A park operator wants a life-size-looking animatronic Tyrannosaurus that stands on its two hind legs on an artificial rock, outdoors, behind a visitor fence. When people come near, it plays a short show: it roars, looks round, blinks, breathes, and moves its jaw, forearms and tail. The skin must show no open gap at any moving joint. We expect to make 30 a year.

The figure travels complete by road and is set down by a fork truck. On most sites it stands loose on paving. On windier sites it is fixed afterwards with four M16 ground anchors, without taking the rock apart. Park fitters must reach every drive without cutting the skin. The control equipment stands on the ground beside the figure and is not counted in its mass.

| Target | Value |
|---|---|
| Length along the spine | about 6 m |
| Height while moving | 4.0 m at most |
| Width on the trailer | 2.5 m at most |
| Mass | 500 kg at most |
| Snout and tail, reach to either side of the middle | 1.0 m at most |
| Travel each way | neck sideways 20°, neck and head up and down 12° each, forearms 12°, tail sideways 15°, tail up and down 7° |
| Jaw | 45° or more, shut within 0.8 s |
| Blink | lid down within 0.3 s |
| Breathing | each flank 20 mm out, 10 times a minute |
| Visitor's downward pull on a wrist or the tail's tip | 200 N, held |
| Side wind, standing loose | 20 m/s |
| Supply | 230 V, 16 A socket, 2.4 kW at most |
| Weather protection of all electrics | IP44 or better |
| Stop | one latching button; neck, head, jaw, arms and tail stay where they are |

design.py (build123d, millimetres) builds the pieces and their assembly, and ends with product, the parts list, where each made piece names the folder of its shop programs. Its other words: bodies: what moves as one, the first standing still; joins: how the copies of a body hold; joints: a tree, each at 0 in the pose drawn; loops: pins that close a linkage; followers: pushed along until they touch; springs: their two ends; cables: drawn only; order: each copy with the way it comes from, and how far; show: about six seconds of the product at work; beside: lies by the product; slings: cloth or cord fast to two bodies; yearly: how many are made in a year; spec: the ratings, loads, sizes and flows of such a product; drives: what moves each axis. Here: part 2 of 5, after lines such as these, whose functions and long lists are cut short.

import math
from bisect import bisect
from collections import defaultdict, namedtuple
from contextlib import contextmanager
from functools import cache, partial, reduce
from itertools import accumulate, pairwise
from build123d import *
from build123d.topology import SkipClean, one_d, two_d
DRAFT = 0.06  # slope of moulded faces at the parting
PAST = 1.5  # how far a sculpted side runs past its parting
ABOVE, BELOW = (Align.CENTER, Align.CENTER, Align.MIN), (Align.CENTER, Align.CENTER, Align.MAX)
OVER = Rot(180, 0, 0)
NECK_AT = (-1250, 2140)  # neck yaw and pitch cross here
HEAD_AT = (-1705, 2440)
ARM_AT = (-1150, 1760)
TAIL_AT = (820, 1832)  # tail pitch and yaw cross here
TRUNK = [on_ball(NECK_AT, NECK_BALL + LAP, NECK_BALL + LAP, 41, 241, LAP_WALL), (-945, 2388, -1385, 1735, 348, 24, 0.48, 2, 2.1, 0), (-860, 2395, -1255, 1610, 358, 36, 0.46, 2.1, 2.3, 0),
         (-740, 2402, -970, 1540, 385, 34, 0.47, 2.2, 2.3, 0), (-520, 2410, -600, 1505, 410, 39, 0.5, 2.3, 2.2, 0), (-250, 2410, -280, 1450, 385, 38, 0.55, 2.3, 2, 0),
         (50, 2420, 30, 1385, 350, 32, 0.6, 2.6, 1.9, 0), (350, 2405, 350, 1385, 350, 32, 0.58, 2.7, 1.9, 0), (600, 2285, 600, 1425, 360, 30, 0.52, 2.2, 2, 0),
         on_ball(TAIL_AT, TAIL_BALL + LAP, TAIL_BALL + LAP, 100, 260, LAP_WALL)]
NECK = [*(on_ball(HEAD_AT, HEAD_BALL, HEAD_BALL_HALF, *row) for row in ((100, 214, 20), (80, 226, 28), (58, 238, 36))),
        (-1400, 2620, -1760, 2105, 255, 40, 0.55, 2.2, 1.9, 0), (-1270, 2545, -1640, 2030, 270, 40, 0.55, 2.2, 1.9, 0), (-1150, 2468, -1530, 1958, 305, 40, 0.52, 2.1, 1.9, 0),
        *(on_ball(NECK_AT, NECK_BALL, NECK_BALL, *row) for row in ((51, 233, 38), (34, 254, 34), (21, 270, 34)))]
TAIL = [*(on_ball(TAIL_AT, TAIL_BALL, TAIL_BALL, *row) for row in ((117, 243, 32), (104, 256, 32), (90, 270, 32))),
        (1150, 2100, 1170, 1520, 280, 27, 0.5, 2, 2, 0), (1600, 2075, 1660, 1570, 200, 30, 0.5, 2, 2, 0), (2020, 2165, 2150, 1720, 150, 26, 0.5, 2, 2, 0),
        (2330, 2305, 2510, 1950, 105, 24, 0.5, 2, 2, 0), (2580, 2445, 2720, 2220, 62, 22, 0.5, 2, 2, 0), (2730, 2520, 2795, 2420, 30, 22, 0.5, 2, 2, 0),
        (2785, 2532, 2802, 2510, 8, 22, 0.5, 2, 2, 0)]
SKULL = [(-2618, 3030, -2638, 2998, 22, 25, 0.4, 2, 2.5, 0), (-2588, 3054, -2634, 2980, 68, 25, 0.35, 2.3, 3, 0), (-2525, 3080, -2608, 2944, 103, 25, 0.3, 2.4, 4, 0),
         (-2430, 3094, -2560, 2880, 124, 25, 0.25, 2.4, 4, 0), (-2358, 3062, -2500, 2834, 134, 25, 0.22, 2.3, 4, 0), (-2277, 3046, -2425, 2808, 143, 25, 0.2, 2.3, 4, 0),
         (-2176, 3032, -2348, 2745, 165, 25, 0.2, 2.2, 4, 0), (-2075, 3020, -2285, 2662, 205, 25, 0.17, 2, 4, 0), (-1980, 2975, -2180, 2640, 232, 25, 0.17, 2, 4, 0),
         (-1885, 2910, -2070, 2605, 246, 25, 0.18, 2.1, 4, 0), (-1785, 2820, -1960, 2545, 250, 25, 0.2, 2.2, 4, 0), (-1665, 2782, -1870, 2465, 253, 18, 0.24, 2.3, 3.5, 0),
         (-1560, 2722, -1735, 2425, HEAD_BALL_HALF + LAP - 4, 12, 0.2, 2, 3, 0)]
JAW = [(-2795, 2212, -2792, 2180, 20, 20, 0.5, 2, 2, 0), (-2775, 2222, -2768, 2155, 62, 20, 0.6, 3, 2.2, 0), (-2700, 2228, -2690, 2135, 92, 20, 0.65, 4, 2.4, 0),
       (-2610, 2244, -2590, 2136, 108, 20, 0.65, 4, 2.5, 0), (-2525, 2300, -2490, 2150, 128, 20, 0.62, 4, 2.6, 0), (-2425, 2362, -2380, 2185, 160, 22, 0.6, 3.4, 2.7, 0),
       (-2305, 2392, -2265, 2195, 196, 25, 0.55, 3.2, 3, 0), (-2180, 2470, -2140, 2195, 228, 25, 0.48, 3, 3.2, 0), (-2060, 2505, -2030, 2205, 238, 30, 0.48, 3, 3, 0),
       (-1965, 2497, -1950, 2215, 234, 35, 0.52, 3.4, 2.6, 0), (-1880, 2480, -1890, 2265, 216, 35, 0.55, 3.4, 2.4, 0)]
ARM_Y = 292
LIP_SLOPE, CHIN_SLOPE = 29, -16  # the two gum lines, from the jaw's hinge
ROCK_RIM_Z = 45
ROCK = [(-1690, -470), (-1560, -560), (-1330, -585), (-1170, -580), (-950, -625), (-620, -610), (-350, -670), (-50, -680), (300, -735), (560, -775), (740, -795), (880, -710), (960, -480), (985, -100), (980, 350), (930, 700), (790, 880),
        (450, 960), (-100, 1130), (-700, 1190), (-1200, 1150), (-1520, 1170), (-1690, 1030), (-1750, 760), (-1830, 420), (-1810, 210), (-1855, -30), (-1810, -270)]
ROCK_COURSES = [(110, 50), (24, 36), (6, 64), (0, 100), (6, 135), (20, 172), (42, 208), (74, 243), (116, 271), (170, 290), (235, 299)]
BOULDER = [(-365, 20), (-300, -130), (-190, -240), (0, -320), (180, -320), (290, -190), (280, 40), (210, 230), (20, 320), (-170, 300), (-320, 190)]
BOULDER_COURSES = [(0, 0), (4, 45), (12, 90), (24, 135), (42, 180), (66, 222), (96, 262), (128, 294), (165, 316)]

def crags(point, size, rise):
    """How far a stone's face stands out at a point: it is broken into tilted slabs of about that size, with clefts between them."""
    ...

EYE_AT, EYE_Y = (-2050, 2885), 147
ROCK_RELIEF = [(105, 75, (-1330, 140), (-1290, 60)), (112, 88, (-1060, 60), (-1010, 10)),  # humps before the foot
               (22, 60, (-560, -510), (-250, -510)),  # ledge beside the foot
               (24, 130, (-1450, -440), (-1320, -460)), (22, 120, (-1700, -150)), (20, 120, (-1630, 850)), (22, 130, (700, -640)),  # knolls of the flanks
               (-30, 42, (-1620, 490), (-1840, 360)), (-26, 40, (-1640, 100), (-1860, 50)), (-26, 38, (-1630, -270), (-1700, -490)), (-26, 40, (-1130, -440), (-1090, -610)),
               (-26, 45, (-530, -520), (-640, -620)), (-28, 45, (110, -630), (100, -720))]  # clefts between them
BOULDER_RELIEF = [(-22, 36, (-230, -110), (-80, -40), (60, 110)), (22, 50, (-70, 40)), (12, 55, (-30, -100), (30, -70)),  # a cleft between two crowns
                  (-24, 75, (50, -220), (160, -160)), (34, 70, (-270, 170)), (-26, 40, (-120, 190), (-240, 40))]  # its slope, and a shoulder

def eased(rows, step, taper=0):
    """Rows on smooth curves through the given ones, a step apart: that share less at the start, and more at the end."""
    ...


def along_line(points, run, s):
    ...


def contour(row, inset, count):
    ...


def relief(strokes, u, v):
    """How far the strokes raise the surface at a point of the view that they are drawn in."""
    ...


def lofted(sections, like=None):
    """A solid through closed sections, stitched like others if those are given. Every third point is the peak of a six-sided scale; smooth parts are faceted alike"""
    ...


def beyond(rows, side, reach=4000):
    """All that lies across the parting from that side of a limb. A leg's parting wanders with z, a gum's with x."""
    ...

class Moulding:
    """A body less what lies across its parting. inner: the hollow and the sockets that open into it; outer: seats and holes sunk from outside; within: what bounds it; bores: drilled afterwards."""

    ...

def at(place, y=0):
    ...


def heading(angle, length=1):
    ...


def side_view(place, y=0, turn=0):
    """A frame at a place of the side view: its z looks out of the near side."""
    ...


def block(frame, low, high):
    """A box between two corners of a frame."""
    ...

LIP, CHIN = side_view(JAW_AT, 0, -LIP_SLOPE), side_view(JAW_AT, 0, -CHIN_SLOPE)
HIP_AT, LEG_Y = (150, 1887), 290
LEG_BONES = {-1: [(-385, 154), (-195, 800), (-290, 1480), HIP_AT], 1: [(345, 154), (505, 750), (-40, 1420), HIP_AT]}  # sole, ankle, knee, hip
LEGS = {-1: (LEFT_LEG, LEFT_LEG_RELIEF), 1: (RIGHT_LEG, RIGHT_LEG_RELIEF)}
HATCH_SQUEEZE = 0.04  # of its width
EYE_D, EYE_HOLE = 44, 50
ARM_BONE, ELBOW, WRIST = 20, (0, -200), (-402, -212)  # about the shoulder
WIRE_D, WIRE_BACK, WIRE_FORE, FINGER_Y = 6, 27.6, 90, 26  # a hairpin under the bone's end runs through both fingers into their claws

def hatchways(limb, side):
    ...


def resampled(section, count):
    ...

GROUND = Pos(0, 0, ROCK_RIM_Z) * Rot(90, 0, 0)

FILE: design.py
BOULDER_PLACE = (-625, 700)
BOULDER_AT = Pos(*BOULDER_PLACE, 289) * Rot(90, 0, 0)
ROCK_NOTCHES, ROCK_NOTCH = ((-350, -LEG_Y), (400, LEG_Y)), 190  # the two halves meet on a line through both legs
FERN_STEM, FERN_DEEP = 10, 20
FRONT_SLEEPER, BACK_SLEEPER, ANCHOR_OUT = -1190, 690, 85
RIM_NOTCHES, RIM_NOTCH_TOP = [(FRONT_SLEEPER, 120), (-565, 200), (135, 200), (BACK_SLEEPER, 120)], 70  # x and width, in the near side: the outer sleepers stick out, and forks reach in between them
ANCHORS = [(FRONT_SLEEPER + ANCHOR_OUT, y) for y in (-190, 600)] + [(BACK_SLEEPER - ANCHOR_OUT, y) for y in (-400, 590)]
WELL, PLUG_D, PLUG_HIGH = 100, 130, 40  # drill and socket reach each anchor down a well, whose plug is drawn by its fern
DECK, DECK_TOP, DECK_THICK = [(-1440, -350), (700, -520), (700, 705), (-100, 860), (-900, 860), (-1440, 795)], 260, 9  # outdoor plywood, which carries a fitter
DECK_BOARDS = dict(zip(("Front deck", "Middle deck", "Rear deck"), pairwise((DECK[0][0], -295, 320, DECK[1][0]))))  # the middle one slides in between the legs
ROCK_HOLLOW, BOULDER_HOLLOW = [(38, 0), (54, 130), (100, 200), (180, DECK_TOP - 6)], [(36, -10), (66, 130), (126, 215), (185, 255)]  # courses of the hollows under them
ROCK_LEVEL = [(1.6, 330, (-480, -220)), (1.6, 330, (280, 250)), (2, 300, BOULDER_PLACE), *((2, 80, place) for place in ANCHORS)]  # under the feet and the boulder, and round the plugs
FERNS = [("Fern", -1680, 540, 0), ("Fern", -1490, 210, 40), ("Fern", -205, 470, 165), ("Dark fern", 40, 790, 0), ("Fern", -335, -600, 140), ("Tall fern", 60, -430, 50), ("Tall fern", 330, 830, 180)]  # kind, x, y, turn
PLUG_FERNS = [("Low fern", 10), ("Dark fern", 15), ("Dark fern", 60), ("Low fern", 0)]
FRONDS = {"Fern": (21, 290, 6, 44), "Dark fern": (13, 290, 12, 56), "Low fern": (17, 240, 14, 52), "Tall fern": (11, 420, 0, 44)}  # count, length, least and most lean


def course(outline, count):
    """Points at even steps round an outline whose corners are cut, each with its outward way."""
    for _ in range(2):
        outline = [tuple(u + (v - u) * t for u, v in zip(a, b)) for a, b in pairwise([*outline, outline[0]]) for t in (0.2, 0.8)]
    points = [Vector(p) for p in resampled([*outline, outline[0]], count)[:-1]]
    wide = count // 14
    return [(p, (points[(k + wide) % count] - points[k - wide]).cross(Vector(0, 0, 1)).normalized()) for k, p in enumerate(points)]


def stone_points(outline, courses, crown, pitch, rough):
    """The rings of a stone from its rim to its crown. They draw in both ways from the widest, where the mould parts."""
    girth, widest, rings = sum(math.dist(a, b) for a, b in pairwise([*outline, outline[0]])), courses.index(min(courses)), [[] for _ in courses]
    for k, (p, out) in enumerate(course(outline, round(girth / pitch))):
        column = []
        for j in range(len(courses)):
            inset, z = along_line(courses, range(len(courses)), j + 0.35 * math.sin(2.6 * k + 1.3 * j) * (widest < j < len(courses) - 1))
            (a, b), (c, d) = courses[max(j - 1, 0)], courses[min(j + 1, len(courses) - 1)]
            lift = rough(*(p - out * inset + Vector(0, 0, z))) / math.hypot(c - a, d - b) * (j >= min(widest, 1))
            column.append([inset - lift * (d - b), z + lift * (c - a) * (j != widest) / (1 + (j < widest))])
        for j, before in (*((j, j - 1) for j in range(widest + 1, len(courses))), *((j, j + 1) for j in range(widest)[::-1])):
            column[j][0] = max(column[j][0], column[before][0] + 2 * DRAFT * abs(courses[j][1] - courses[before][1]))
        for ring, (inset, z) in zip(rings, column):
            ring.append(tuple(p - out * inset + Vector(0, 0, z)))
    edge = rings[-1]
    middle = [sum(p[k] for p in edge) / len(edge) for k in (0, 1)]
    for share in crown:
        places = resampled([[m + (v - m) * share for v, m in zip(p, middle)] for p in (*edge, edge[0])], max(5, round(0.55 * share * len(edge))))[:-1]
        rings.append([(x, y, courses[-1][1] + rough(*((x, y) if share > crown[-1] else middle), courses[-1][1])) for x, y in places])
    return rings


def stone(rings, level=0):
    """A stone lies in its mould with its height along y."""
    return lofted([[(x, z - level, -y) for x, y, z in ring] for ring in rings])


@cache
def rock_points():
    def rough(x, y, z):
        lift = relief(ROCK_RELIEF, x, y) + (crags((x, y, z), 220, 30) + crags((x, y, z), 100, 13)) * max(0, 1 - relief(ROCK_LEVEL, x, y))
        return max(lift, -16) if z > DECK_TOP else lift

    return stone_points(ROCK, ROCK_COURSES, (0.92, 0.84, 0.75, 0.66, 0.56, 0.45, 0.32, 0.18, 0.05), 48, rough)


def on_rock(x, y):
    """The crest of the rock next to a place of the floor."""
    return tuple(map(round, min((p for ring in rock_points()[5:] for p in ring), key=lambda p: math.dist(p[:2], (x, y)))))


def behind_seam(x, y):
    (x0, y0), (x1, y1) = ROCK_NOTCHES
    return (x1 - x0) * (y - y0) < (y1 - y0) * (x - x0)


def rock_panel(half):
    (x0, y0), (x1, y1) = ROCK_NOTCHES
    seam = GROUND.inverse() * Pos(x0, y0, 0) * Rot(0, 0, math.degrees(math.atan2(y1 - y0, x1 - x0)))
    bores = [(ROCK_NOTCH, ROCK_NOTCHES), (PLUG_D / (1 + HATCH_SQUEEZE), ANCHORS), (FERN_STEM, [on_rock(*fern[1:3])[:2] for fern in FERNS])]
    holes = [Solid.make_cylinder(d / 2, 420, Plane((x, 20, -y), z_dir=(0, 1, 0))) for d, places in bores for x, y in places]
    ceiling = DECK_TOP - ROCK_RIM_Z
    hollow = stone([[tuple(p - out * inset + Vector(0, 0, z)) for p, out in course(ROCK, 48)] for inset, z in ROCK_HOLLOW], ROCK_RIM_Z)
    seat = Solid.extrude(Face(Wire.make_polygon([(x + math.copysign(2, x), -2, -y - math.copysign(2, y)) for x, y in DECK])), (0, ceiling + 2, 0))
    parting = block(Pos(), (-3000, -500, -3000), (3000, min(ROCK_COURSES)[1] - ROCK_RIM_Z, 3000))
    notches = [block(Pos(), (x - wide / 2, -200, 500), (x + wide / 2, RIM_NOTCH_TOP - ROCK_RIM_Z, 1200)) for x, wide in RIM_NOTCHES]
    return Moulding(stone(rock_points(), ROCK_RIM_Z), parting, 0, [hollow + seat], [*holes, *notches, *hatchways("rock", -half)], block(seam, (-3000, min(0, half * 3000), -50), (3000, max(0, half * 3000), 600)))


def make_deck(name):
    with BuildPart() as deck:
        with BuildSketch():
            Polygon(*DECK, align=None)
            for x, keep in zip(DECK_BOARDS[name], (Keep.TOP, Keep.BOTTOM)):
                split(bisect_by=Plane.YZ.offset(x), keep=keep)
            for d, places in ((ROCK_NOTCH, ROCK_NOTCHES), (WELL, ANCHORS)):
                with Locations(*places):
                    Circle(d / 2, mode=Mode.SUBTRACT)
        extrude(amount=DECK_THICK)
    return deck.part


def boulder_panel():
    rings = stone_points(BOULDER, BOULDER_COURSES, (0.72, 0.44, 0.15), 44, lambda x, y, z: relief(BOULDER_RELIEF, x, y) + crags((x, y, z), 190, 26) + crags((x, y, z), 80, 7))
    hollow = stone([[tuple(p - out * inset + Vector(0, 0, z)) for p, out in course(BOULDER, 16)] for inset, z in BOULDER_HOLLOW])
    return Moulding(stone(rings, PAST), beyond(TRUNK, 1), 1, [hollow])


def frond(length, pairs=14, curl=44, thick=1.2):
    """A leaf that rises along z and arches toward +x, with its pairs of leaflets."""
    radius = length / math.radians(curl)
    chord = 2 * radius * math.sin(math.radians(curl / 2))
    edge = [(2, -5), (2, 0.12 * chord)]
    for k in range(pairs):
        up, pitch = chord * (0.12 + 0.84 * k / pairs), 0.84 * chord / pairs
        wide = min(0.14 * length, 46) * math.sin(math.pi * (0.16 + 0.8 * k / pairs))
        edge += [(wide, up + 1.3 * pitch), (2.5, up + pitch)]
    with BuildPart() as leaf:
        with BuildSketch(Plane(origin=(0, 0, 0), x_dir=(0, 1, 0), z_dir=Vector(1, 0, 0).rotate(Axis.Y, curl / 2))):
            Polygon(*edge, (0, 1.03 * chord), *((-u, v) for u, v in edge[::-1]), align=None)
        extrude(amount=length / 4, both=True)
        with BuildSketch(Plane.XZ):
            with Locations((radius, 0)):
                RegularPolygon(radius + thick / 2, 30, major_radius=False, rotation=6)
                RegularPolygon(radius - thick / 2, 30, major_radius=False, rotation=6, mode=Mode.SUBTRACT)
        extrude(amount=length, both=True, mode=Mode.INTERSECT)
    return leaf.part


def make_fern(kind):
    count, length, least, most = FRONDS[kind]
    leaves = [frond(length), frond(0.72 * length, 10)]
    with SkipClean(), BuildPart() as fern:
        Cylinder(FERN_STEM / 2, FERN_DEEP, align=BELOW)
        Cylinder(22, 14, align=ABOVE)
        add([Rot(0, 0, 360 * k / count) * Pos(16, 0, 10) * Rot(0, least + (most - least) * (0.45 * k % 1), 0) * leaves[k % 2] for k in range(count)])
    return fern.part


# ---------------------------------------------------------------- the drives' linkages
MOTOR_PLATE, LEVER, SPACER, BALL_WIDE = 8, 15, 5, 16  # thicknesses
CRANK_Z = 20  # from the motor plate to its crank
LEVER_Z = CRANK_Z + LEVER
GEAR_D, GEAR_PILOT, GEAR_CIRCLE, GEAR_SHAFT, GEAR_OUT = 80, 60, 70, 20, 40  # output face of a size 80 planetary gearbox, 4 x M6
KEYS = {20: (6, 6, 28, 3.5, 12.8), 30: (8, 7, 32, 4, 18.3)}  # DIN 6885 by shaft: wide, high, long, sunk, top of the keyway
HUBS, HUB_GRUB = {20: (40, 32), 30: (50, 36)}, 7  # weld-in hubs by bore: outside, long; the set screw from their free end
SWITCH_R, SWITCH_GAP = 54, 1  # the crank's tip covers a switch about a degree past each end of the range
PLAY, WELD_PLAY = 0.02, 0.3  # off a shaft in a bearing; on a cut hole that is welded


def xy(point):
    return round(point.X, 3), round(point.Y, 3)


def bearing_of(way):
    return math.degrees(math.atan2(way.Y, way.X))


def gear_screws(centre):
    return [xy(centre + heading(45 + 90 * k, GEAR_CIRCLE / 2)) for k in range(4)]


class Linkage:
    """A crank that rocks a lever through a push rod. The frame stands on the joint's axis, in the face of the motor plate. The crank's dead centres are the hard limits of the swing."""

    def __init__(self, frame, lever, middle, rod, way=1, now=0, crank=40):
        self.frame, self.lever, self.rod, self.crank, self.angle, self.chord = frame, lever, rod, crank, middle + now, middle + 90 * way
        self.centre = heading(middle, math.sqrt(lever ** 2 - crank ** 2)) + heading(self.chord, rod)
        self.pin = heading(self.angle, lever)
        span = self.pin - self.centre
        self.turn = bearing_of(span) + way * math.degrees(math.acos((span.length ** 2 + crank ** 2 - rod ** 2) / (2 * span.length * crank)))
        self.crank_pin = self.centre + heading(self.turn, crank)
        self.switches = [self.centre + heading(self.chord, k * SWITCH_R) for k in (-1, 1)]

    def holes(self, shift=0, switches=True):
        move = Vector(shift, 0, 0)
        return [("cut", GEAR_PILOT + WELD_PLAY, [xy(self.centre + move)]), ("drill", 6.6, gear_screws(self.centre + move)), ("fine", 8, [xy(p + move) for p in self.switches * switches])]


# Housed bearings of the UC200 series by their bore
INSERTS = {20: (28.2, 31, 12.7, 47, 17, 6, 4.8), 30: (39.7, 38.1, 15.9, 62, 19, 6, 5), 40: (51.8, 49.2, 19, 80, 21, 8, 8)}  # ring, its length and short end, seat, its width, grub screw, from the end
PILLOWS = {20: (33.3, 127, 38, 95, 13, 14, 65, 20), 30: (42.9, 165, 48, 121, 17, 17, 84, 28), 40: (49.2, 184, 54, 137, 17, 18, 98, 35)}  # height, foot long, wide, bolts, hole, foot thick, top, body
FLANGES = {20: (113, 60, 90, 12, 12, 25.5, 15), 30: (148, 80, 117, 16, 14, 31, 18), 40: (130, 100, 102, 16, 16, 36, 21)}  # long, boss, bolts, hole, flange thick, boss high, ring's middle


def flange_bolts(bore):
    half = FLANGES[bore][2] / 2
    return [(x, y) for x in (-half, half) for y in ((-half, half) if bore == 40 else (0,))]


MAIN, NECK_TUBE, TAIL_TUBE = 80, 60, 40  # box sections
TABLE_TOP = NECK_AT[1] - PILLOWS[40][0]
YAW_TOP = TABLE_TOP - LEVER - 2 * SPACER - BALL_WIDE - LEVER_Z
SPINE_TOP = YAW_TOP - MOTOR_PLATE
SPINE_Z, SPINE_UNDER = SPINE_TOP - MAIN / 2, SPINE_TOP - MAIN
SEAT = 10  # plates under pillow blocks
SPINE_FRONT, SPINE_BACK = NECK_AT[0] + 75, TAIL_AT[0] - PILLOWS[30][0] - SEAT
NECK_LONG = math.dist(NECK_AT, HEAD_AT)
NECK_FRAME = side_view(NECK_AT, 0, bearing_of(Vector(HEAD_AT) - Vector(NECK_AT))) * OVER  # x to the head, y to the nape, z to the hatches
NECK_END = NECK_LONG - PILLOWS[30][0]
DRIVE_Y = 93  # face of the neck's and the skull's motor plates: cranks, rod ends and screw heads look toward the hatches
NECK_BLOCK_Y, HEAD_BLOCK_Y, ARM_BLOCK_Y, TAIL_BLOCK_Y, SPRING_Y = 78, 84, 110, 135, 110
SPRING_WIRE, SPRING_D, SPRING_COILS, HOOK_LONG, HOOK_WIRE, HOOK_BORE, SPRING_SLEEVE, SPRING_STRETCH = 7, 50, 30, 45, 8, 20, 10, 103
SPRING_FREE = SPRING_COILS * SPRING_WIRE + 2 * HOOK_LONG
SPRING_RATE = 81500 * SPRING_WIRE ** 4 / (8 * (SPRING_D - SPRING_WIRE) ** 3 * SPRING_COILS)
SPRING_PINS = [heading(77, 165) + Vector(x, 0) for x in (0, SPRING_FREE + SPRING_STRETCH)]
EYE_BOLT, EYE_BOLT_HEAD = 180, (25, 14)  # DIN 444 M12: the spring is hooked in slack, and drawn up by its nut
EYE_BOLT_X = SPRING_PINS[1].X + 13  # where the edges of its eye bear in the hook
SPRING_EAR = Vector(SPRING_PINS[1].Y, -SPRING_Y - LEVER - SPRING_SLEEVE / 2)  # on the neck's end plate
GIMBAL_Y, GIMBAL_Z, TAIL_LEVER, ACTUATOR_LONG, ACTUATOR_STROKE = 81, 32, 150, 400, 50
YAW_WEB, YAW_WEB_Y, TAIL_STAY_Y = 6, 27, 140
TAIL_FRAME = Pos(at(TAIL_AT))

NECK_YAW = Linkage(Pos(NECK_AT[0], 0, YAW_TOP), 86, 93, 450, -1)
NECK_PITCH = Linkage(NECK_FRAME * Pos(0, 0, DRIVE_Y), 140, 77, 200, -1)
HEAD_PITCH = Linkage(NECK_FRAME * Pos(NECK_LONG, 0, DRIVE_Y), 140, -103, 200, -1)
JAW_DRIVE = Linkage(LIP * OVER * Pos(0, 0, DRIVE_Y), 80, 143, 280, 1, -12.5)
ARM_DRIVE = Linkage(side_view(ARM_AT, MAIN / 2), 88, 285, 200, crank=25)
TAIL_YAW = Linkage(TAIL_FRAME * Rot(180, 0, 0) * Pos(0, 0, GIMBAL_Z - CRANK_Z), 104, -45, 200)

HEAD_IN_SKULL = Plane(LIP).to_local_coords(at(HEAD_AT))
EYE_IN_SKULL = Plane(LIP).to_local_coords(at(EYE_AT))
NOSE_WIDE, NOSE_HIGH, NOSE_LEVEL, SKULL_PLATE, CHIN_LEVEL, CHIN_TUBE, KEEL = 40, 20, 160, 4, -65, 20, 12
JAW_MOTOR_AT = Vector(JAW_DRIVE.centre.X, -JAW_DRIVE.centre.Y)  # in the skull plates
SKULL_STUB, SKULL_STUBS = 22, [Vector(-64, 0), Vector(64, 0)]  # about the jaw's motor: with two screws out, it leaves through the hatch on its plate
EYES = LIP * Pos(EYE_IN_SKULL) * Rot(0, 90, 0)
EYE_PLATE_Z, EYE_PLATE, LID_LEVER, LID_LEVER_Z, LID_STEM, LID_SQUARE, LID_SLEEVE, EYE_STALK = 30, 4, 15, 46.4, 10, 6.8, 10, 34
SERVO_SCREWS = [(x - 10.1, y) for x in (-24.75, 24.75) for y in (-5, 5)]  # standard hobby servo
BREATH_X, CAM_Z, CAM_LONG, CAM_WIDE, ROLLER_D = -520, 1830, 156, 80, 22
BREATH = Location(Plane((BREATH_X, 0, CAM_Z), x_dir=(0, -1, 0), z_dir=(-1, 0, 0)))
RIB_HINGE, RIB_ROLLER, RIB_Z, RIB, BAR_D = (220, 400), ((CAM_WIDE + ROLLER_D) / 2, 0), 10, 8, 8
PADDLE_AT, PADDLE_LONG, PADDLE_HIGH, PADDLE_THICK = Vector(358, 125), 200, 140, 3  # a plate that lies against the flank when it has breathed out
SLEEPERS, SLEEPER_LONG, SLEEPER_HIGH = [(FRONT_SLEEPER, -680), (-215, -595), (BACK_SLEEPER, -872)], 1600, 50  # x, y of the near end
RAIL_FRONT, RAIL_BACK, RAIL_TOP = FRONT_SLEEPER - MAIN / 2, BACK_SLEEPER + MAIN / 2, SLEEPER_HIGH + MAIN
BEARER, BEARERS, BEARER_BACK = 30, [(-335, -505), (-30, -30), (440, 440), (780, 690)], BACK_SLEEPER + 25  # y of the front and back ends
BEARER_Z, TAB_THICK = DECK_TOP - DECK_THICK - BEARER / 2, 10
FOOT_LONG, FOOT_WIDE, FOOT_THICK, FOOT_BOLTS = 250, 200, 12, [(x, y) for x in (-90, 90) for y in (-72, 72)]
LEG_WIDE, HIP_PLATE, PANEL_THICK = 60, 8, 6
BOX_AT = Pos(60, 0, SPINE_TOP + 4)
BOX_SCREWS, LID_SCREWS, BOARD_SCREWS = ([(i * x, j * y) for i in (-1, 1) for j in (-1, 1)] for x, y in ((70, 83), (92, 67), (50, 30)))
BOARD, BOARD_Z = (110, 70, 1.6), 10
BOARD_PLUGS = {"Neck yaw": (-36, 22), "Neck pitch": (-18, 22), "Jaw": (0, 22), "Head pitch": (18, 22), "Tail yaw": (36, 22), "Control": (17, -27), "Eyelids": (-47, -12)}
PANEL = Location(Plane((RAIL_BACK + MAIN, 0, 125), x_dir=(0, 1, 0), z_dir=(1, 0, 0)))
SOCKETS_X, SOCKET_SCREWS, SOCKET_HIGH = (170, 10), [(x, y) for x in (-65, 65) for y in (-16, 16)], 28  # size 24B bulkhead housings
HOOD_HIGH, HOOD_GLAND = 56, Pos(84, 0, 34) * Rot(0, 90, 0)
EARTH_AT = (90, -45)
SPEAKER_AT, SPEAKER_SCREWS = Pos(RAIL_BACK + 75, -225, SLEEPER_HIGH - 6) * Rot(0, 0, -90), [(-85, 0), (85, 0)]
POST_AT, POST_FOOT, POST_D, POST_HIGH, SENSOR_HIGH = Pos(-1035, -1078, 0), 10, 20, 195, 60
CABINET_AT, CABINET, CABINET_SHEET, CABINET_LEGS = Pos(1320, -735, 0) * Rot(0, 0, -101), (660, 350, 780), 1, 90  # wide, deep, high
CABINET_FRAME, ROOF_HIGH, ROOF_EAVES, CABINET_FOOT = 35, 20, 40, (55, 80, 2)  # a foot's width at the floor and at the top, and its thickness
DOOR, DOOR_AXIS, DOOR_EDGE, DOOR_AJAR = (636, 18, 755), (7, -14), 9, 9  # wide, deep, high; the door's edge from its axis
HINGES_Z, HINGE_D, HINGE_HIGH, HINGE_PIN, HANDLE_AT = (195, 740), 14, 36, 6, (572, 490)
CABINET_GLANDS, GLAND_PROUD = {"power": (150, 110, 20), "signal": (210, 110, 16), "mains": (330, 110, 9), "sensor": (390, 110, 4)}, 8  # in its floor: x, y, cable
CONTROLLER, CONTROLLER_Z = (520, 600, 270), 500  # wide, high, deep; its middle above the floor
CONTROLLER_AT = CABINET_AT * side_view((CABINET[0] / 2, CONTROLLER_Z), CABINET[1] - CABINET_SHEET)
STOP_AT, STOP_D, STOP_DEEP = Pos(100, CABINET[1], 835) * Rot(-90, 0, 0), 22, 45  # in the back wall, for an IEC 60947-5-1 hole
COUPLER_AT, COUPLER_LONG, COUPLER_HIGH = Pos(330, -1020, 0) * Rot(0, 0, -25), 150, 56
MAINS_PLUG_AT, MAINS_PLUG_D = Pos(-260, -1750, 0) * Rot(0, 0, -135), 38


# ---------------------------------------------------------------- laser-cut plates: thickness, outline, corner radius, holes (how, size, places)
def oblong(x0, y0, x1, y1):
    return [(x0, y0), (x1, y0), (x1, y1), (x0, y1)]


def mirrored(points):
    return [*points, *((-x, y) for x, y in points[::-1])]


def pairs(x, y):
    return [(i * x, j * y) for i in (-1, 1) for j in (-1, 1)]


def lever(length, on, keyed=False):
    """An arm that is welded on a hub or shaft of that diameter, or keyed to it."""
    side = [(-on / 2 - 14, on / 2 + 14), (on / 4, on / 2 + 14), (length + 16, 14)]
    return LEVER, [*side, *((x, -y) for x, y in side[::-1])], 14, [("key", on, [(0, 0)]) if keyed else ("cut", on + WELD_PLAY, [(0, 0)]), ("tap", 12, [(length, 0)])]


def horn_plate(pin):
    """An upright of the yoke, from the table's edge to a pin given in the neck's frame."""
    x, z = xy(Plane(side_view(NECK_AT)).to_local_coords((NECK_FRAME * Pos(pin)).position))
    foot = TABLE_TOP - LEVER - NECK_AT[1]
    return LEVER, [(-30, foot), (70, foot), (x + 17, z + 18), (x - 17, z + 18)], 10, [("tap", 12, [(x, z)])]


def about(centre, points):
    return [(x + round(centre.X), y + round(centre.Y)) for x, y in points]


YAW_HOLES = [("cut", 56, [(0, 0)]), ("cut", 15, flange_bolts(40))]
GIMBAL_HOLES = [("cut", 46, [(0, 0)]), ("tap", 14, [(y, x) for x, y in flange_bolts(30)])]
HANGER_TOP, ARCH_UNDER = SPINE_UNDER - ARM_AT[1], SPINE_UNDER - TAIL_AT[1]
PLATES = {
    "Foot plate": (FOOT_THICK, oblong(-FOOT_LONG / 2, -FOOT_WIDE / 2, FOOT_LONG / 2, FOOT_WIDE / 2), 15, [("cut", 17.5, FOOT_BOLTS), ("cut", 20, [(0, 0)])]),
    "Anchor tab": (TAB_THICK, oblong(0, -40, 75, 40), 6, [("cut", 18, [(ANCHOR_OUT - MAIN / 2, 0)])]),  # flat on the floor, for an M16 ground anchor that is set on site
    "Sleeper cap": (4, oblong(-MAIN / 2, -SLEEPER_HIGH / 2, MAIN / 2, SLEEPER_HIGH / 2), 3, []),
    "Hip plate": (HIP_PLATE, 170, 0, [("cut", 20, [(0, 0)])]),
    "Gusset": (8, [(0, 0), (140, 0), (140, 10), (12, 68), (0, 68)], 2, []),
    "Yaw plate": (MOTOR_PLATE, [(-72, -72), (90, -72), (150, -30), (515, -30), (515, 155), (370, 155), (320, 72), (-72, 72)], 12, [*YAW_HOLES, *NECK_YAW.holes()]),
    "Lower yaw plate": (MOTOR_PLATE, [(-72, -72), (85, -72), (125, -30), (125, 30), (85, 72), (-72, 72)], 12, YAW_HOLES),
    "Yaw web": (YAW_WEB, oblong(-66, 0, SPINE_FRONT - NECK_AT[0], MAIN), 1, []),
    "Yoke table": (LEVER, oblong(-95, -SPRING_Y, 95, DRIVE_Y + CRANK_Z), 12,
                   [("cut", 30 + WELD_PLAY, [(0, 0)]), ("tap", 14, pairs(PILLOWS[40][3] / 2, NECK_BLOCK_Y)), ("tap", 12, [xy(NECK_YAW.pin)])]),
    "Pitch horn": horn_plate(NECK_PITCH.pin),
    "Spring horn": horn_plate(SPRING_PINS[0]),
    "Neck cheek": (6, [(-36, -36), (30, -36), (105, -22), (105, 22), (30, 36), (-36, 36)], 18, [("cut", 40 + WELD_PLAY, [(0, 0)])]),
    "Neck motor plate": (MOTOR_PLATE, [(155, 135), (285, 135), (390, -70), (390, -135), (260, -135), (155, 70)], 20, [*NECK_PITCH.holes(), *HEAD_PITCH.holes(NECK_LONG), ("cut", 30, [(NECK_LONG / 2, 0)])]),
    "Neck end plate": (SEAT, [(-83, -SPRING_Y), (60, -SPRING_Y), *about(SPRING_EAR, [(-10, -22), (24, -22), (24, 14)]), (83, -10), (83, SPRING_Y), (-83, SPRING_Y)], 8,
                       [("cut", 15, pairs(PILLOWS[30][3] / 2, HEAD_BLOCK_Y)), ("cut", 40, [(0, 0)]), ("cut", 13, [xy(SPRING_EAR)])]),
    "Skull plate": (SKULL_PLATE, [(180, 15), (165, 72), (-175, 245), (-266, 250), (-316, 190), (-390, 172), (-390, 148), (-270, 116), (-195, 112), (-55, 25), (-62, -66), (20, -66)], 10,
                    [("cut", 30 + WELD_PLAY, [xy(HEAD_IN_SKULL)]), ("cut", 36, [(0, 0)]), ("cut", 11, [(y, x) for x, y in flange_bolts(20)]),
                     ("cut", 94, [xy(JAW_MOTOR_AT)]), ("cut", 80, [(-100, 130)]), ("cut", 56, [(72, 48)]), ("cut", SKULL_STUB - 2 + WELD_PLAY, [xy(JAW_MOTOR_AT + p) for p in SKULL_STUBS])]),
    "Jaw motor plate": (MOTOR_PLATE, about(JAW_DRIVE.centre, [(-84, 10), (-40, 46), (50, 60), (84, -10), (40, -46), (-50, -60)]), 14,
                        [*JAW_DRIVE.holes(), ("drill", 12.5, [xy(JAW_DRIVE.centre + p) for p in SKULL_STUBS])]),
    "Jaw keel": (KEEL, [(33, 33), (-25, 33), (-110, 10), (-400, CHIN_LEVEL + 30), (-400, CHIN_LEVEL + CHIN_TUBE / 2), (-320, CHIN_LEVEL + CHIN_TUBE / 2), (-80, -34), (33, -33)], 6, [("cut", HUBS[20][0] + WELD_PLAY, [(0, 0)])]),
    "Crank": lever(NECK_YAW.crank, HUBS[20][0]),
    "Short crank": lever(ARM_DRIVE.crank, GEAR_SHAFT, keyed=True),
    "Head lever": lever(HEAD_PITCH.lever, HUBS[30][0]),
    "Jaw lever": lever(JAW_DRIVE.lever, HUBS[20][0]),
    "Arm lever": lever(ARM_DRIVE.lever, 20),
    "Arm hanger": (12, mirrored([(45, HANGER_TOP), (60, 100), (ARM_BLOCK_Y + 22, 70), (ARM_BLOCK_Y + 22, -66), (ARM_BLOCK_Y - 22, -66), (ARM_BLOCK_Y - 30, 40)]), 8,
                   [("tap", 10, pairs(ARM_BLOCK_Y, PILLOWS[20][3] / 2))]),
    "Arm motor plate": (MOTOR_PLATE, about(ARM_DRIVE.centre, [(-48, -48), (48, -48), (40, 255), (-40, 255)]), 12, ARM_DRIVE.holes(switches=False)),
    "Breathing bulkhead": (MOTOR_PLATE, mirrored([*about(Vector(RIB_HINGE), [(18, 16), (18, -16)]), (58, RIB_HINGE[1] - 30), (58, -48)]), 12,
                           [("cut", GEAR_PILOT + WELD_PLAY, [(0, 0)]), ("drill", 6.6, gear_screws(Vector())), ("cut", 12 + WELD_PLAY, mirrored([RIB_HINGE])),
                            ("window", (MAIN + 2 * WELD_PLAY, MAIN + 2 * WELD_PLAY, 6), [(0, SPINE_Z - CAM_Z - WELD_PLAY)]), ("window", (76, 170, 20), [(0, 290)])]),
    "Breathing cam": (LEVER, oblong(-CAM_WIDE / 2, -CAM_LONG / 2, CAM_WIDE / 2, CAM_LONG / 2), CAM_WIDE / 2 - 1, [("key", GEAR_SHAFT, [(0, 0)])]),
    "Paddle": (PADDLE_THICK, oblong(-PADDLE_LONG / 2, -PADDLE_HIGH / 2, PADDLE_LONG / 2, PADDLE_HIGH / 2), 60, []),
    "Breathing rib": (RIB, [*about(Vector(RIB_HINGE), [(18, 18), (-18, 18)]), (196, 135), (36, 6), (54, -18), (214, 106), *about(PADDLE_AT, [(-25, -14), (-18, -50), (0, -50), (0, 50), (-18, 50), (-25, 14)]), (228, 141)], 5,
                      [("ream", 14, [RIB_HINGE]), ("tap", 8, [RIB_ROLLER])]),
    "Tail arch": (SEAT, mirrored([(55, ARCH_UNDER + MAIN + 10), (TAIL_BLOCK_Y + 27, ARCH_UNDER + 15), (TAIL_BLOCK_Y + 27, -85), (TAIL_BLOCK_Y - 27, -85), (TAIL_BLOCK_Y - 27, ARCH_UNDER - 8)]), 10,
                  [("cut", 15, pairs(TAIL_BLOCK_Y, PILLOWS[30][3] / 2))]),
    "Actuator lug": (LEVER, [(-18, -18), (18, -18), (40, ARCH_UNDER + TAIL_LEVER + 65), (-40, ARCH_UNDER + TAIL_LEVER + 65)], 14, [("tap", 12, [(0, 0)])]),
    "Gimbal top": (LEVER, oblong(-40, -GIMBAL_Y, 40, GIMBAL_Y), 3, GIMBAL_HOLES),
    "Gimbal bottom": (LEVER, [(-40, -GIMBAL_Y), (50, -GIMBAL_Y), *about(TAIL_YAW.pin, [(-12, -19), (19, -19), (19, 10)]), (40, 0), (40, GIMBAL_Y), (-40, GIMBAL_Y)], 3,
                      [*GIMBAL_HOLES, ("tap", 12, [xy(TAIL_YAW.pin)])]),
    "Gimbal side": (LEVER, oblong(-40, -52, 40, 52), 6, [("cut", 24 + WELD_PLAY, [(0, 0)])]),
    "Gimbal lever": (LEVER, mirrored([(40, 52), (40, -52), (17, -TAIL_LEVER - 18)]), 6, [("cut", 24 + WELD_PLAY, [(0, 0)]), ("tap", 12, [(0, -TAIL_LEVER)])]),
    "Tail root plate": (6, [(-36, -36), (30, -36), (130, -14), (130, 14), (30, 36), (-36, 36)], 12, [("cut", 50 + WELD_PLAY, [(0, 0)])]),
    "Tail motor plate": (MOTOR_PLATE, [(150, TAIL_TUBE / 2), (275, TAIL_TUBE / 2), (275, 128), (190, 128), (150, 85)], 6, TAIL_YAW.holes()),
    "Eye bridge": (EYE_PLATE, mirrored([(45, 19), (EYE_Y + 9, 10), (EYE_Y + 9, -10), (EYE_Y - 30, -22), (18, -24), (18, NOSE_LEVEL + NOSE_HIGH / 2 - EYE_IN_SKULL.Y)]), 2,
                   [("ream", LID_STEM + 2, mirrored([(EYE_Y, 0)])), ("cut", 6.2, mirrored([xy(Vector(EYE_Y, 0) + heading(200, EYE_STALK))])), ("window", (41, 20.6, 0.5), [(-10.1, 0)]), ("tap", 4, SERVO_SCREWS)]),
    "Lid lever": (EYE_PLATE, oblong(-8, -8, LID_LEVER + 5, 8), 7, [("diamond", LID_SQUARE + 0.1, [(0, 0)]), ("tap", 3, [(LID_LEVER, 0)])]),
    "Box plate": (4, oblong(-85, -95, 85, 95), 10, [("tap", 4, BOX_SCREWS)]),
    "Speaker plate": (PANEL_THICK, oblong(-100, -75, 100, 20), 10, [("tap", 6, SPEAKER_SCREWS)]),
    "Connector panel": (PANEL_THICK, oblong(-90, -110, 246, 35), 8, [("window", (112, 35, 2), [(x, 0) for x in SOCKETS_X]), ("tap", 4, [(x + u, v) for x in SOCKETS_X for u, v in SOCKET_SCREWS]),
                                                         ("tap", 6, [EARTH_AT])]),
    "Post foot": (POST_FOOT, 100, 0, [("cut", 12, [(0, 0)])]),
}


def screw_edge(name):
    """For a keyed plate: how far the edge opposite its keyway lies from the axis. Its set screw goes in there."""
    return any(how == "key" for how, _, _ in PLATES[name][3]) and -min(PLATES[name][1])[0]


def keyway(bore, long):
    wide, _, _, _, top = KEYS[bore]
    return block(Pos(), (0, -wide / 2, 0), (top, wide / 2, long))


def make_plate(name, as_cut=False):
    thick, outline, corner, holes = PLATES[name]
    with BuildPart() as plate:
        with BuildSketch() as face:
            if corner:
                turning = sum(a[0] * b[1] - a[1] * b[0] for a, b in zip(outline, outline[1:] + outline[:1]))
                Polygon(*outline[::1 if turning > 0 else -1], align=None)
                fillet(face.vertices(), corner)
            else:
                Circle(outline / 2)
            for how, size, places in (hole for hole in holes if hole[2]):
                with Locations(*places):
                    if how == "window":
                        RectangleRounded(*size, mode=Mode.SUBTRACT)
                    elif how == "diamond":
                        Rectangle(size, size, rotation=45, mode=Mode.SUBTRACT)
                    elif how == "cut" or not as_cut:
                        Circle(size / 2, mode=Mode.SUBTRACT)
        extrude(amount=thick)
        if (edge := screw_edge(name)) and not as_cut:
            add(keyway(GEAR_SHAFT, thick), mode=Mode.SUBTRACT)
            with Locations((-(edge + 1) / 2, 0, thick / 2)):
                Cylinder(3, edge + 1, rotation=(0, 90, 0), mode=Mode.SUBTRACT)
    return plate.part


# ---------------------------------------------------------------- sawn stock along x: section (across, high, wall; no height: round), length, bevels of its ends
LEG_WALLS = 3, 3, 4
BOX80, BOX60, BOX40 = (MAIN, MAIN, 4), (NECK_TUBE, NECK_TUBE, 3), (TAIL_TUBE, TAIL_TUBE, 3)
BOX_CORNER = 1.5  # outer radius, in walls
TAIL_BONES = [(TAIL_AT[0] + 30, TAIL_AT[1]), (1680, TAIL_AT[1]), (2260, 2010)]
TAIL_STAY = (HIP_AT[0] + MAIN / 2, HIP_AT[1]), (SPINE_BACK, TAIL_AT[1])  # takes the actuator's thrust from the tail's bearings to the hip beam
STAY_SLOPE = bearing_of(Vector(TAIL_STAY[1]) - Vector(TAIL_STAY[0]))
TUBES = {
    "Base rail": ((MAIN, MAIN, 2.5), RAIL_BACK - RAIL_FRONT, 0, 0),
    "Base end": ((MAIN, SLEEPER_HIGH, 2), SLEEPER_LONG, 0, 0),
    "Rock post": ((BEARER, BEARER, 1.5), BEARER_Z - BEARER / 2 - SLEEPER_HIGH, 0, 0),
    "Rock bearer": ((BEARER, BEARER, 1.5), BEARER_BACK - DECK[0][0], 0, 0),
    "Panel stub": ((BEARER, BEARER, 2), PANEL.position.X - RAIL_BACK, 0, 0),
    "Hip beam": (BOX80, 2 * (LEG_Y - HIP_PLATE) - LEG_WIDE, 0, 0),
    "Spine": (BOX80, SPINE_BACK - SPINE_FRONT, 0, 0),
    "Neck beam": (BOX60, NECK_END - SEAT - 30, 0, 0),
    "Neck stub": ((50, 50, 3), DRIVE_Y - MOTOR_PLATE - NECK_TUBE / 2, 0, 0),
    "Tail stay": ((30, 30, 2), math.dist(*TAIL_STAY), STAY_SLOPE, STAY_SLOPE),
    "Nose tube": ((NOSE_WIDE, NOSE_HIGH, 2), 550, 0, 0),
    "Chin tube": ((CHIN_TUBE, CHIN_TUBE, 2), 520, 0, 0),
    "Throat stay": ((BAR_D, 0, 0), 248, 0, 0),
    "Post tube": ((POST_D, 0, 2), POST_HIGH, 0, 0),
}
TUBE_PLACES = {}


def chain(names, sections, points, y, first=None):
    """Mitred lengths from point to point of the side view; first: the slope of the face that it starts on."""
    slopes = [bearing_of(Vector(b) - Vector(a)) for a, b in zip(points, points[1:])]
    cuts = [slopes[0] if first is None else first + 90, *((a + b) / 2 for a, b in zip(slopes, slopes[1:])), slopes[-1]]
    for k, name in enumerate(names):
        TUBES[name] = (sections[k], math.dist(points[k], points[k + 1]), slopes[k] - cuts[k], slopes[k] - cuts[k + 1])
        TUBE_PLACES[name] = Pos(at(points[k], y)) * Rot(0, -slopes[k], 0)


SIDES = {-1: "Left", 1: "Right"}
for leg, which in SIDES.items():
    chain([f"{which} {bone} tube" for bone in ("foot", "shin", "thigh")], [(LEG_WIDE, MAIN, wall) for wall in LEG_WALLS], LEG_BONES[leg], leg * LEG_Y, 0)
chain(["Tail root tube", "Tail middle tube"], [BOX40] * 2, TAIL_BONES, 0)
TIP_ROD, TIP_RISE = 20, 23
TIP_PLACE = TUBE_PLACES["Tail middle tube"] * Pos(TUBES["Tail middle tube"][1] - 130, 0, (TAIL_TUBE + TIP_ROD) / 2) * Rot(90, 0, 0)


def make_tube(name):
    (across, high, wall), length, start, end = TUBES[name]
    with BuildPart() as tube:
        with BuildSketch(Plane.YZ.offset(-100)):
            if high:
                RectangleRounded(across, high, BOX_CORNER * wall)
                RectangleRounded(across - 2 * wall, high - 2 * wall, (BOX_CORNER - 1) * wall, mode=Mode.SUBTRACT)
            else:
                Circle(across / 2)
                if wall:
                    Circle(across / 2 - wall, mode=Mode.SUBTRACT)
        extrude(amount=length + 200)
        for x, bevel, keep in ((0, start, Keep.TOP), (length, end, Keep.BOTTOM)):
            split(bisect_by=Plane((x, 0, 0), z_dir=Vector(1, 0, 0).rotate(Axis.Y, bevel)), keep=keep)
    return tube.part


# ---------------------------------------------------------------- bent rod, flat in xy: diameter (flat or square bar: thickness and width), corners, their radii
HOOP_BITE = 5  # the corners of a hoop bed in the foam
RODS = {
    "Arm bone": (ARM_BONE, [(0, -HUBS[20][0] / 2), ELBOW, WRIST], [50]),
    "Finger wire": (WIRE_D, [(-WIRE_FORE, -FINGER_Y), (WIRE_BACK, -FINGER_Y), (WIRE_BACK, FINGER_Y), (-WIRE_FORE, FINGER_Y)], [2 * WIRE_D] * 2),
    "Belly cable stay": (BAR_D, [(-745, SPINE_TOP), (-745, 1930), (-600, 1704), (175, 1704), (175, SPINE_UNDER - MAIN)], [20] * 3),
    "Spine cable stay": (BAR_D, [(-1060, YAW_TOP), (-1060, 2066), (-620, 2066), *((x, SPINE_TOP + BAR_D / 2) for x in (-620, -560))], [20] * 3),
    "Tail tip rod": (TIP_ROD, [(0, 0), (90, 0), xy(Vector(90, 0) + heading(TIP_RISE, 720))], [60]),
}
HOOPS, CABLE_STAYS = {}, {"Belly cable stay": (75, "Hip beam-1"), "Spine cable stay": (-25, "Spine-1")}  # y, and what each runs to from the yaw plate


def hoop(name, rows, index, bone, y, gap, d, corners, arch=0):
    """A rib of square bar in one section of a limb. Its two ends run in along the sides of the bone; an arch spans only the back (1) or the belly (-1)."""
    row = min(eased(rows, 10), key=lambda r: abs(r[index[0]] - index[1]))
    belly, up, (a, b) = Vector(row[2:4]), (Vector(row[:2]) - Vector(row[2:4])).normalized(), map(Vector, bone)
    level, off = round((a - belly).cross(b - a).Z / up.cross(b - a).Z), y - row[9]
    line = contour(row, row[5] + d / 2 - HOOP_BITE, 120)
    if arch:
        side = [p for p in line if (p[0] - level) * arch > 0][::-arch]
        ring, ends = [*((h, -w) for h, w in side), *side[-2::-1]], [(level, -gap / 2), (level, gap / 2)]
    else:
        ring = [*((h, -w) for h, w in line), *line[-2:0:-1]]
        first, last = (min(range(-60, 60), key=lambda k: abs(ring[k][1] - off - way * (gap + d) / 2)) for way in (-1, 1))
        ring, ends = [ring[k % 240] for k in range(first, last + 241)], [(level - 12, off + way * (gap + d) / 2) for way in (-1, 1)]
    points = [tuple(map(round, ring[round(k * (len(ring) - 1) / corners)])) for k in range(corners + 1)]
    for k in (0, -1):
        points[k] = (level, points[k][1]) if arch else (points[k][0], ends[k][1])
    RODS[name] = ((d, d), [ends[0], *points, ends[1]], [1.5 * d, *[max(10 * round(row[4] / 40), 2 * d)] * (corners - 1), 1.5 * d])
    HOOPS[name] = Location(Plane(at(row[2:4], row[9]), x_dir=at(xy(up)), z_dir=at(xy(up)).cross(Vector(0, 1, 0))))


def stringer(limb, thick=3, wide=20, land=20):
    """A flat bar along the belly, that lies square across the inside of each of a limb's hoops."""
    corners = []
    for name in (name for name in HOOPS if name.startswith(limb)):
        (size, _), points, _ = RODS[name]
        corners += [(HOOPS[name] * Pos(min(points)[0] + (size + thick) / 2, 0, z)).position for z in (-land, land)]
    RODS[f"{limb} stringer"] = ((thick, wide), sorted((p.X, p.Z) for p in corners), [10 * thick] * (len(corners) - 2))


def bone_line(frame, level):
    return [((frame * Pos(x, level)).position.X, (frame * Pos(x, level)).position.Z) for x in (0, -500)]


for k, x in enumerate((-640, -320, -170, 330, 520), 1):
    hoop(f"Trunk hoop {k}", TRUNK, (0, x), [(0, SPINE_Z), (1, SPINE_Z)], 0, MAIN, 8, 15)

for k, x in enumerate((-1165, -1420), 1):
    hoop(f"Neck hoop {k}", NECK, (0, x), [NECK_AT, HEAD_AT], 0, NECK_TUBE, 6, 13)
for k, (x, bone) in enumerate(((1200, 0), (1400, 0), (1590, 0), (1850, 1), (2110, 1)), 1):
    hoop(f"Tail hoop {k}", TAIL, (0, x), TAIL_BONES[bone:bone + 2], 0, TAIL_TUBE, 6, 11)
for k, x in enumerate((-2170, -2400), 1):
    hoop(f"Skull hoop {k}", SKULL, (0, x), bone_line(LIP, NOSE_LEVEL), 0, NOSE_WIDE, 6, 7 - 2 * k, 1)
for k, x in enumerate((-2310, -2470), 1):
    hoop(f"Jaw hoop {k}", JAW, (0, x), bone_line(CHIN, CHIN_LEVEL), 0, CHIN_TUBE, 6, 5, -1)
for leg, which in SIDES.items():
    for k, z in enumerate((1000, 1200), 1):
        hoop(f"{which} leg hoop {k}", LEGS[leg][0], (1, z), LEG_BONES[leg][1:3], leg * LEG_Y, LEG_WIDE, 6, 9)
for limb in ("Trunk", "Neck", "Tail"):
    stringer(limb)


def make_rod(name):
    d, corners, radii = RODS[name]
    with BuildPart() as rod:
        with BuildLine():
            FilletPolyline(*corners, radius=radii)
        with BuildSketch(Plane((*corners[0], 0), x_dir=(0, 0, 1), z_dir=Vector(corners[1]) - Vector(corners[0]))):
            if isinstance(d, tuple):
                Rectangle(d[1], d[0])
            else:
                Circle(d / 2)
        sweep()
    return rod.part


# ---------------------------------------------------------------- turned pieces along z: material, steps (diameter, length), bore, keyseats (shaft, z, turn)
STEEL, SHAFT_STEEL, STAINLESS = "mild steel S235", "structural steel S355", "stainless steel 304"
CHAMFER = 0.8
RING_TOP = {bore: FLANGES[bore][6] + INSERTS[bore][1] - INSERTS[bore][2] for bore in FLANGES}
YAW_JOURNAL = MAIN + 2 * (MOTOR_PLATE + RING_TOP[40]) + 3
HEAD_HUB_Y, JAW_HUB_Y, KEEL_HUB_Y, JAW_SHAFT_BACK = 126, DRIVE_Y + LEVER_Z - HUBS[20][1] / 2, -3, 60  # the hubs' middles
HUB_HALF, HUB_SCREW, PIN_PLAY = GIMBAL_Z - 1, 8, 0.3
PIN_LONG = MOTOR_PLATE + RIB_Z + RIB + PIN_PLAY
TAIL_JOURNAL = 2 * (GIMBAL_Z + LEVER + RING_TOP[30]) + 3
ARM_SHAFT = ARM_Y + 19
STUB_STEPS = [(SKULL_STUB - 2, NOSE_WIDE + 2 * SKULL_PLATE + 5), (SKULL_STUB, DRIVE_Y - MOTOR_PLATE - NOSE_WIDE / 2 - SKULL_PLATE)]
STUB_LONG = sum(long for _, long in STUB_STEPS)
SHAFTS = {
    "Yaw shaft": (SHAFT_STEEL, [(40 - PLAY, YAW_JOURNAL), (50, TABLE_TOP - LEVER - YAW_TOP - RING_TOP[40]), (30, LEVER - 2)], 0, []),
    "Neck shaft": (SHAFT_STEEL, [(40 - PLAY, 2 * SPRING_Y - 1)], 0, []),
    "Head shaft": (SHAFT_STEEL, [(30 - PLAY, SPRING_Y + HEAD_HUB_Y + 21)], 0, [(30, SPRING_Y + HEAD_HUB_Y, 0)]),
    "Jaw shaft": (SHAFT_STEEL, [(20 - PLAY, JAW_SHAFT_BACK + JAW_HUB_Y + 19)], 0, [(20, JAW_SHAFT_BACK + KEEL_HUB_Y, 180 - LIP_SLOPE + CHIN_SLOPE), (20, JAW_SHAFT_BACK + JAW_HUB_Y, JAW_DRIVE.angle)]),
    "Arm shaft": (SHAFT_STEEL, [(20 - PLAY, 2 * ARM_SHAFT)], 0, [(20, ARM_SHAFT - side * ARM_Y, 270) for side in SIDES]),
    "Tail trunnion": (SHAFT_STEEL, [(24, LEVER - 2), (38, TAIL_BLOCK_Y - INSERTS[30][2] - GIMBAL_Y - LEVER), (30 - PLAY, 41)], 0, []),
    "Tail kingpin": (STAINLESS, [(30 - PLAY, TAIL_JOURNAL), (38, 5)], 0, []),
    "Skull stub": (SHAFT_STEEL, STUB_STEPS, 0, []),
    "Tail hub": (SHAFT_STEEL, [(50, 2 * HUB_HALF)], 30.1, []),
    "Paddle pin": (STAINLESS, [(12, MOTOR_PLATE - 1), (20, RIB_Z - PIN_PLAY), (11.95, RIB + 1 + 2 * PIN_PLAY)], 0, []),
    **{f"Hub {bore}": (SHAFT_STEEL, [size], bore, []) for bore, size in HUBS.items()},
}
# Tapped holes: at, along, diameter, depth
SHAFT_HOLES = {
    **{f"Hub {bore}": [((-d / 2, 0, HUB_GRUB), (1, 0, 0), 6, (d - bore) / 2 + 2)] for bore, (d, _) in HUBS.items()},
    "Tail hub": [((0, way * 25, HUB_HALF), (0, -way, 0), HUB_SCREW, 14) for way in (-1, 1)],
    "Skull stub": [((0, 0, STUB_LONG), (0, 0, -1), 12, 20)],
    "Paddle pin": [((0, 0, PIN_LONG), (0, 0, -1), 6, PIN_LONG)],
}


def keyseat(d, z, turn):
    return Rot(0, 0, turn) * Pos(d / 2 - KEYS[d][3], 0, z) * Rot(0, 90, 0)


def tap_drill(d, depth, fine=False):
    """Diameter and depth of the hole under a thread."""
    pitch = (FINE_PITCHES if fine else PITCHES)[d]
    return round(d - pitch, 1), depth + 4 * pitch + 0.3 * d


def make_shaft(name):
    _, steps, bore, seats = SHAFTS[name]
    with BuildPart() as shaft:
        for (d, length), top in zip(steps, accumulate(length for _, length in steps)):
            with Locations((0, 0, top)):
                Cylinder(d / 2, length, align=BELOW)
        if bore:
            Hole(bore / 2)
        ends = shaft.edges().filter_by(GeomType.CIRCLE).group_by(Axis.Z)
        chamfer(ends[0] + ends[-1], CHAMFER)
        if name.startswith("Hub"):
            add(keyway(bore, HUBS[bore][1]), mode=Mode.SUBTRACT)
        for seat in seats:
            wide, high, long, _, _ = KEYS[seat[0]]
            with BuildSketch(Plane(keyseat(*seat))):
                SlotOverall(long, wide)
            extrude(amount=high, mode=Mode.SUBTRACT)
        for start, along, d, depth in SHAFT_HOLES.get(name, []):
            with Locations(Plane(start, z_dir=along)):
                Cylinder(d / 2, depth, align=ABOVE, mode=Mode.SUBTRACT)
                if name == "Skull stub":
                    Cylinder(tap_drill(d, depth)[0] / 2, tap_drill(d, depth)[1] - 0.3 * d, align=ABOVE, mode=Mode.SUBTRACT)
    return shaft.part


# ---------------------------------------------------------------- printed pieces and the board
LID_R, LID_WALL, LID_ARC, LID_BOSS = EYE_D / 2 + 3.3, 2.6, 100, 18


def make_eyeball():
    with BuildPart() as eye:
        Sphere(EYE_D / 2)
        with Locations((-EYE_STALK / 2 - 2, 0, 0)):
            Box(EYE_STALK + 4, 9, 18)
        with Locations((-EYE_STALK, 0, 0)):
            Box(14, 14, EYE_PLATE_Z, align=ABOVE)
            Cylinder(3, EYE_PLATE_Z + EYE_PLATE, align=ABOVE)
    return eye.part


def make_eyelid():
    with BuildPart() as lid:
        with BuildSketch(Plane.XZ.rotated((0, 0, -LID_ARC / 2))):
            Circle(LID_R)
            split(bisect_by=Plane.YZ.offset(3))
        revolve(axis=Axis.Z, revolution_arc=LID_ARC)
        Cylinder(LID_BOSS / 2, EYE_PLATE_Z - 1.2, align=ABOVE)
        Cylinder((LID_STEM - 0.3) / 2, LID_LEVER_Z, align=ABOVE)
        Sphere(LID_R - LID_WALL, mode=Mode.SUBTRACT)
        with Locations((0, 0, LID_LEVER_Z)):
            Box(LID_SQUARE, LID_SQUARE, EYE_PLATE, align=ABOVE)
    return lid.part


def make_sensor_hood():
    with BuildPart() as hood:
        Box(74, 74, 3, align=ABOVE)
        for z, wide in ((3, 74), (30, 8)):
            with BuildSketch(Plane.XY.offset(z)):
                Rectangle(wide, wide)
        loft()
    return hood.part


def make_junction_board():
    with BuildPart() as board:
        Box(*BOARD, align=ABOVE)
        with Locations(*BOARD_SCREWS):
            Hole(1.6)
    return board.part


# ---------------------------------------------------------------- bought parts
HEXAGONS = {3: (5.5, 2), 10: (16, 6.4), 12: (18, 7.5), 14: (21, 8.8), 16: (24, 10)}  # across flats, head
NUT_M12 = 10.8
LOCK_NUTS = {10: (15, 10, 21.8, 1.5), 14: (21, 14, 29.9, 2.1), 16: (24, 16, 34.5, 2.4)}  # DIN 6923: across flats, high, flange, its edge
WASHERS = {8: (8.4, 16, 1.6), 10: (10.5, 20, 2), 12: (13, 24, 2.5), 14: (15, 28, 2.5), 16: (17, 30, 3)}  # ISO 7089
PITCHES, FINE_PITCHES = {3: 0.5, 4: 0.7, 6: 1, 8: 1.25, 10: 1.5, 12: 1.75, 14: 2, 16: 2}, {8: 1}
ROD_ENDS = {12: (BALL_WIDE, 12, 30, 22.23, 50, 22, 17.5, 19, 6.5), 3: (6, 4.5, 12, 7.94, 21, 10, 6.5, 7, 3)}  # ball wide, eye wide, eye, ball, shank long, thread, shank, flats, hexagon
SERVOS = {  # watts, ratio, gearbox long, motor long, brake long, grams
    "Neck yaw": (400, 100, 92, 95, 35, 4500), "Neck pitch": (400, 160, 110, 95, 35, 5000), "Head pitch": (200, 120, 110, 70, 35, 4500),
    "Jaw": (200, 50, 92, 70, 35, 4000), "Tail yaw": (400, 100, 92, 95, 35, 4500)}
ENCODER_LONG, PLUG_R = 25, 38
WORM_LEAD = (170, -30, -42)
ACTUATOR_TUBE, ACTUATOR_ROD, ACTUATOR_MOTOR, ACTUATOR_OFFSET = 50, 28, 60, 58
BOX_SIZE, BOX_WALL, BOX_LID = (200, 150, 70), 3, 6
GLAND_Z, GLAND_LONG, GLAND_BORE = 42, 16, 20
FRONT_GLANDS, BACK_GLANDS = [0], [20, -27]  # y


def make_ring(bore, outside, thick):
    with BuildPart() as ring:
        Cylinder(outside / 2, thick, align=ABOVE)
        Hole(bore / 2)
    return ring.part


def make_stud(d, length, socket=0):
    with BuildPart() as stud:
        Cylinder(d / 2, length, align=BELOW)
        chamfer(stud.edges().sort_by(Axis.Z)[0], min(0.6, 0.12 * d))
        if socket:
            with BuildSketch():
                RegularPolygon(d / 4, 6, major_radius=False)
            extrude(amount=-0.39 * d, mode=Mode.SUBTRACT)
    return stud.part


def make_cap_screw(d, length):
    with BuildPart() as screw:
        add(make_stud(d, length))
        Cylinder({3: 5.5, 4: 7, 6: 10, 8: 13, 12: 18}[d] / 2, d, align=ABOVE)
        with BuildSketch(Plane.XY.offset(d)):
            RegularPolygon(0.4 * d, 6, major_radius=False)
        extrude(amount=-0.55 * d, mode=Mode.SUBTRACT)
    return screw.part


def make_bolt(d, length):
    with BuildPart() as bolt:
        add(make_stud(d, length))
        with BuildSketch():
            RegularPolygon(HEXAGONS[d][0] / 2, 6, major_radius=False)
        extrude(amount=HEXAGONS[d][1])
    return bolt.part


def make_nut(d, thick):
    with BuildPart() as nut:
        with BuildSketch():
            RegularPolygon(HEXAGONS[d][0] / 2, 6, major_radius=False)
            Circle(d / 2, mode=Mode.SUBTRACT)
        extrude(amount=thick)
    return nut.part


def make_lock_nut(d):
    flats, high, flange, edge = LOCK_NUTS[d]
    with BuildPart() as nut:
        with BuildSketch():
            RegularPolygon(flats / 2, 6, major_radius=False)
        extrude(amount=high)
        Cylinder(flange / 2, edge, align=ABOVE)
        Hole(d / 2)
    return nut.part


def make_key(d):
    wide, high, long, _, _ = KEYS[d]
    with BuildPart() as key:
        with BuildSketch():
            SlotOverall(long, wide)
        extrude(amount=high)
    return key.part


def make_bush(bore, outside, length, flange):
    with BuildPart() as bush:
        Cylinder(flange / 2, 1, align=ABOVE)
        Cylinder(outside / 2, length - 1, align=BELOW)
        Hole(bore / 2)
    return bush.part


def insert_room(bore):
    """What a housing leaves free round its inner ring and before the seals."""
    ring, _, _, seat, wide, _, _ = INSERTS[bore]
    with BuildPart() as free:
        Cylinder(0.44 * seat, 60)
        Cylinder(seat, wide, mode=Mode.SUBTRACT)
        Cylinder(ring / 2 + 0.05, wide)
    return free.part
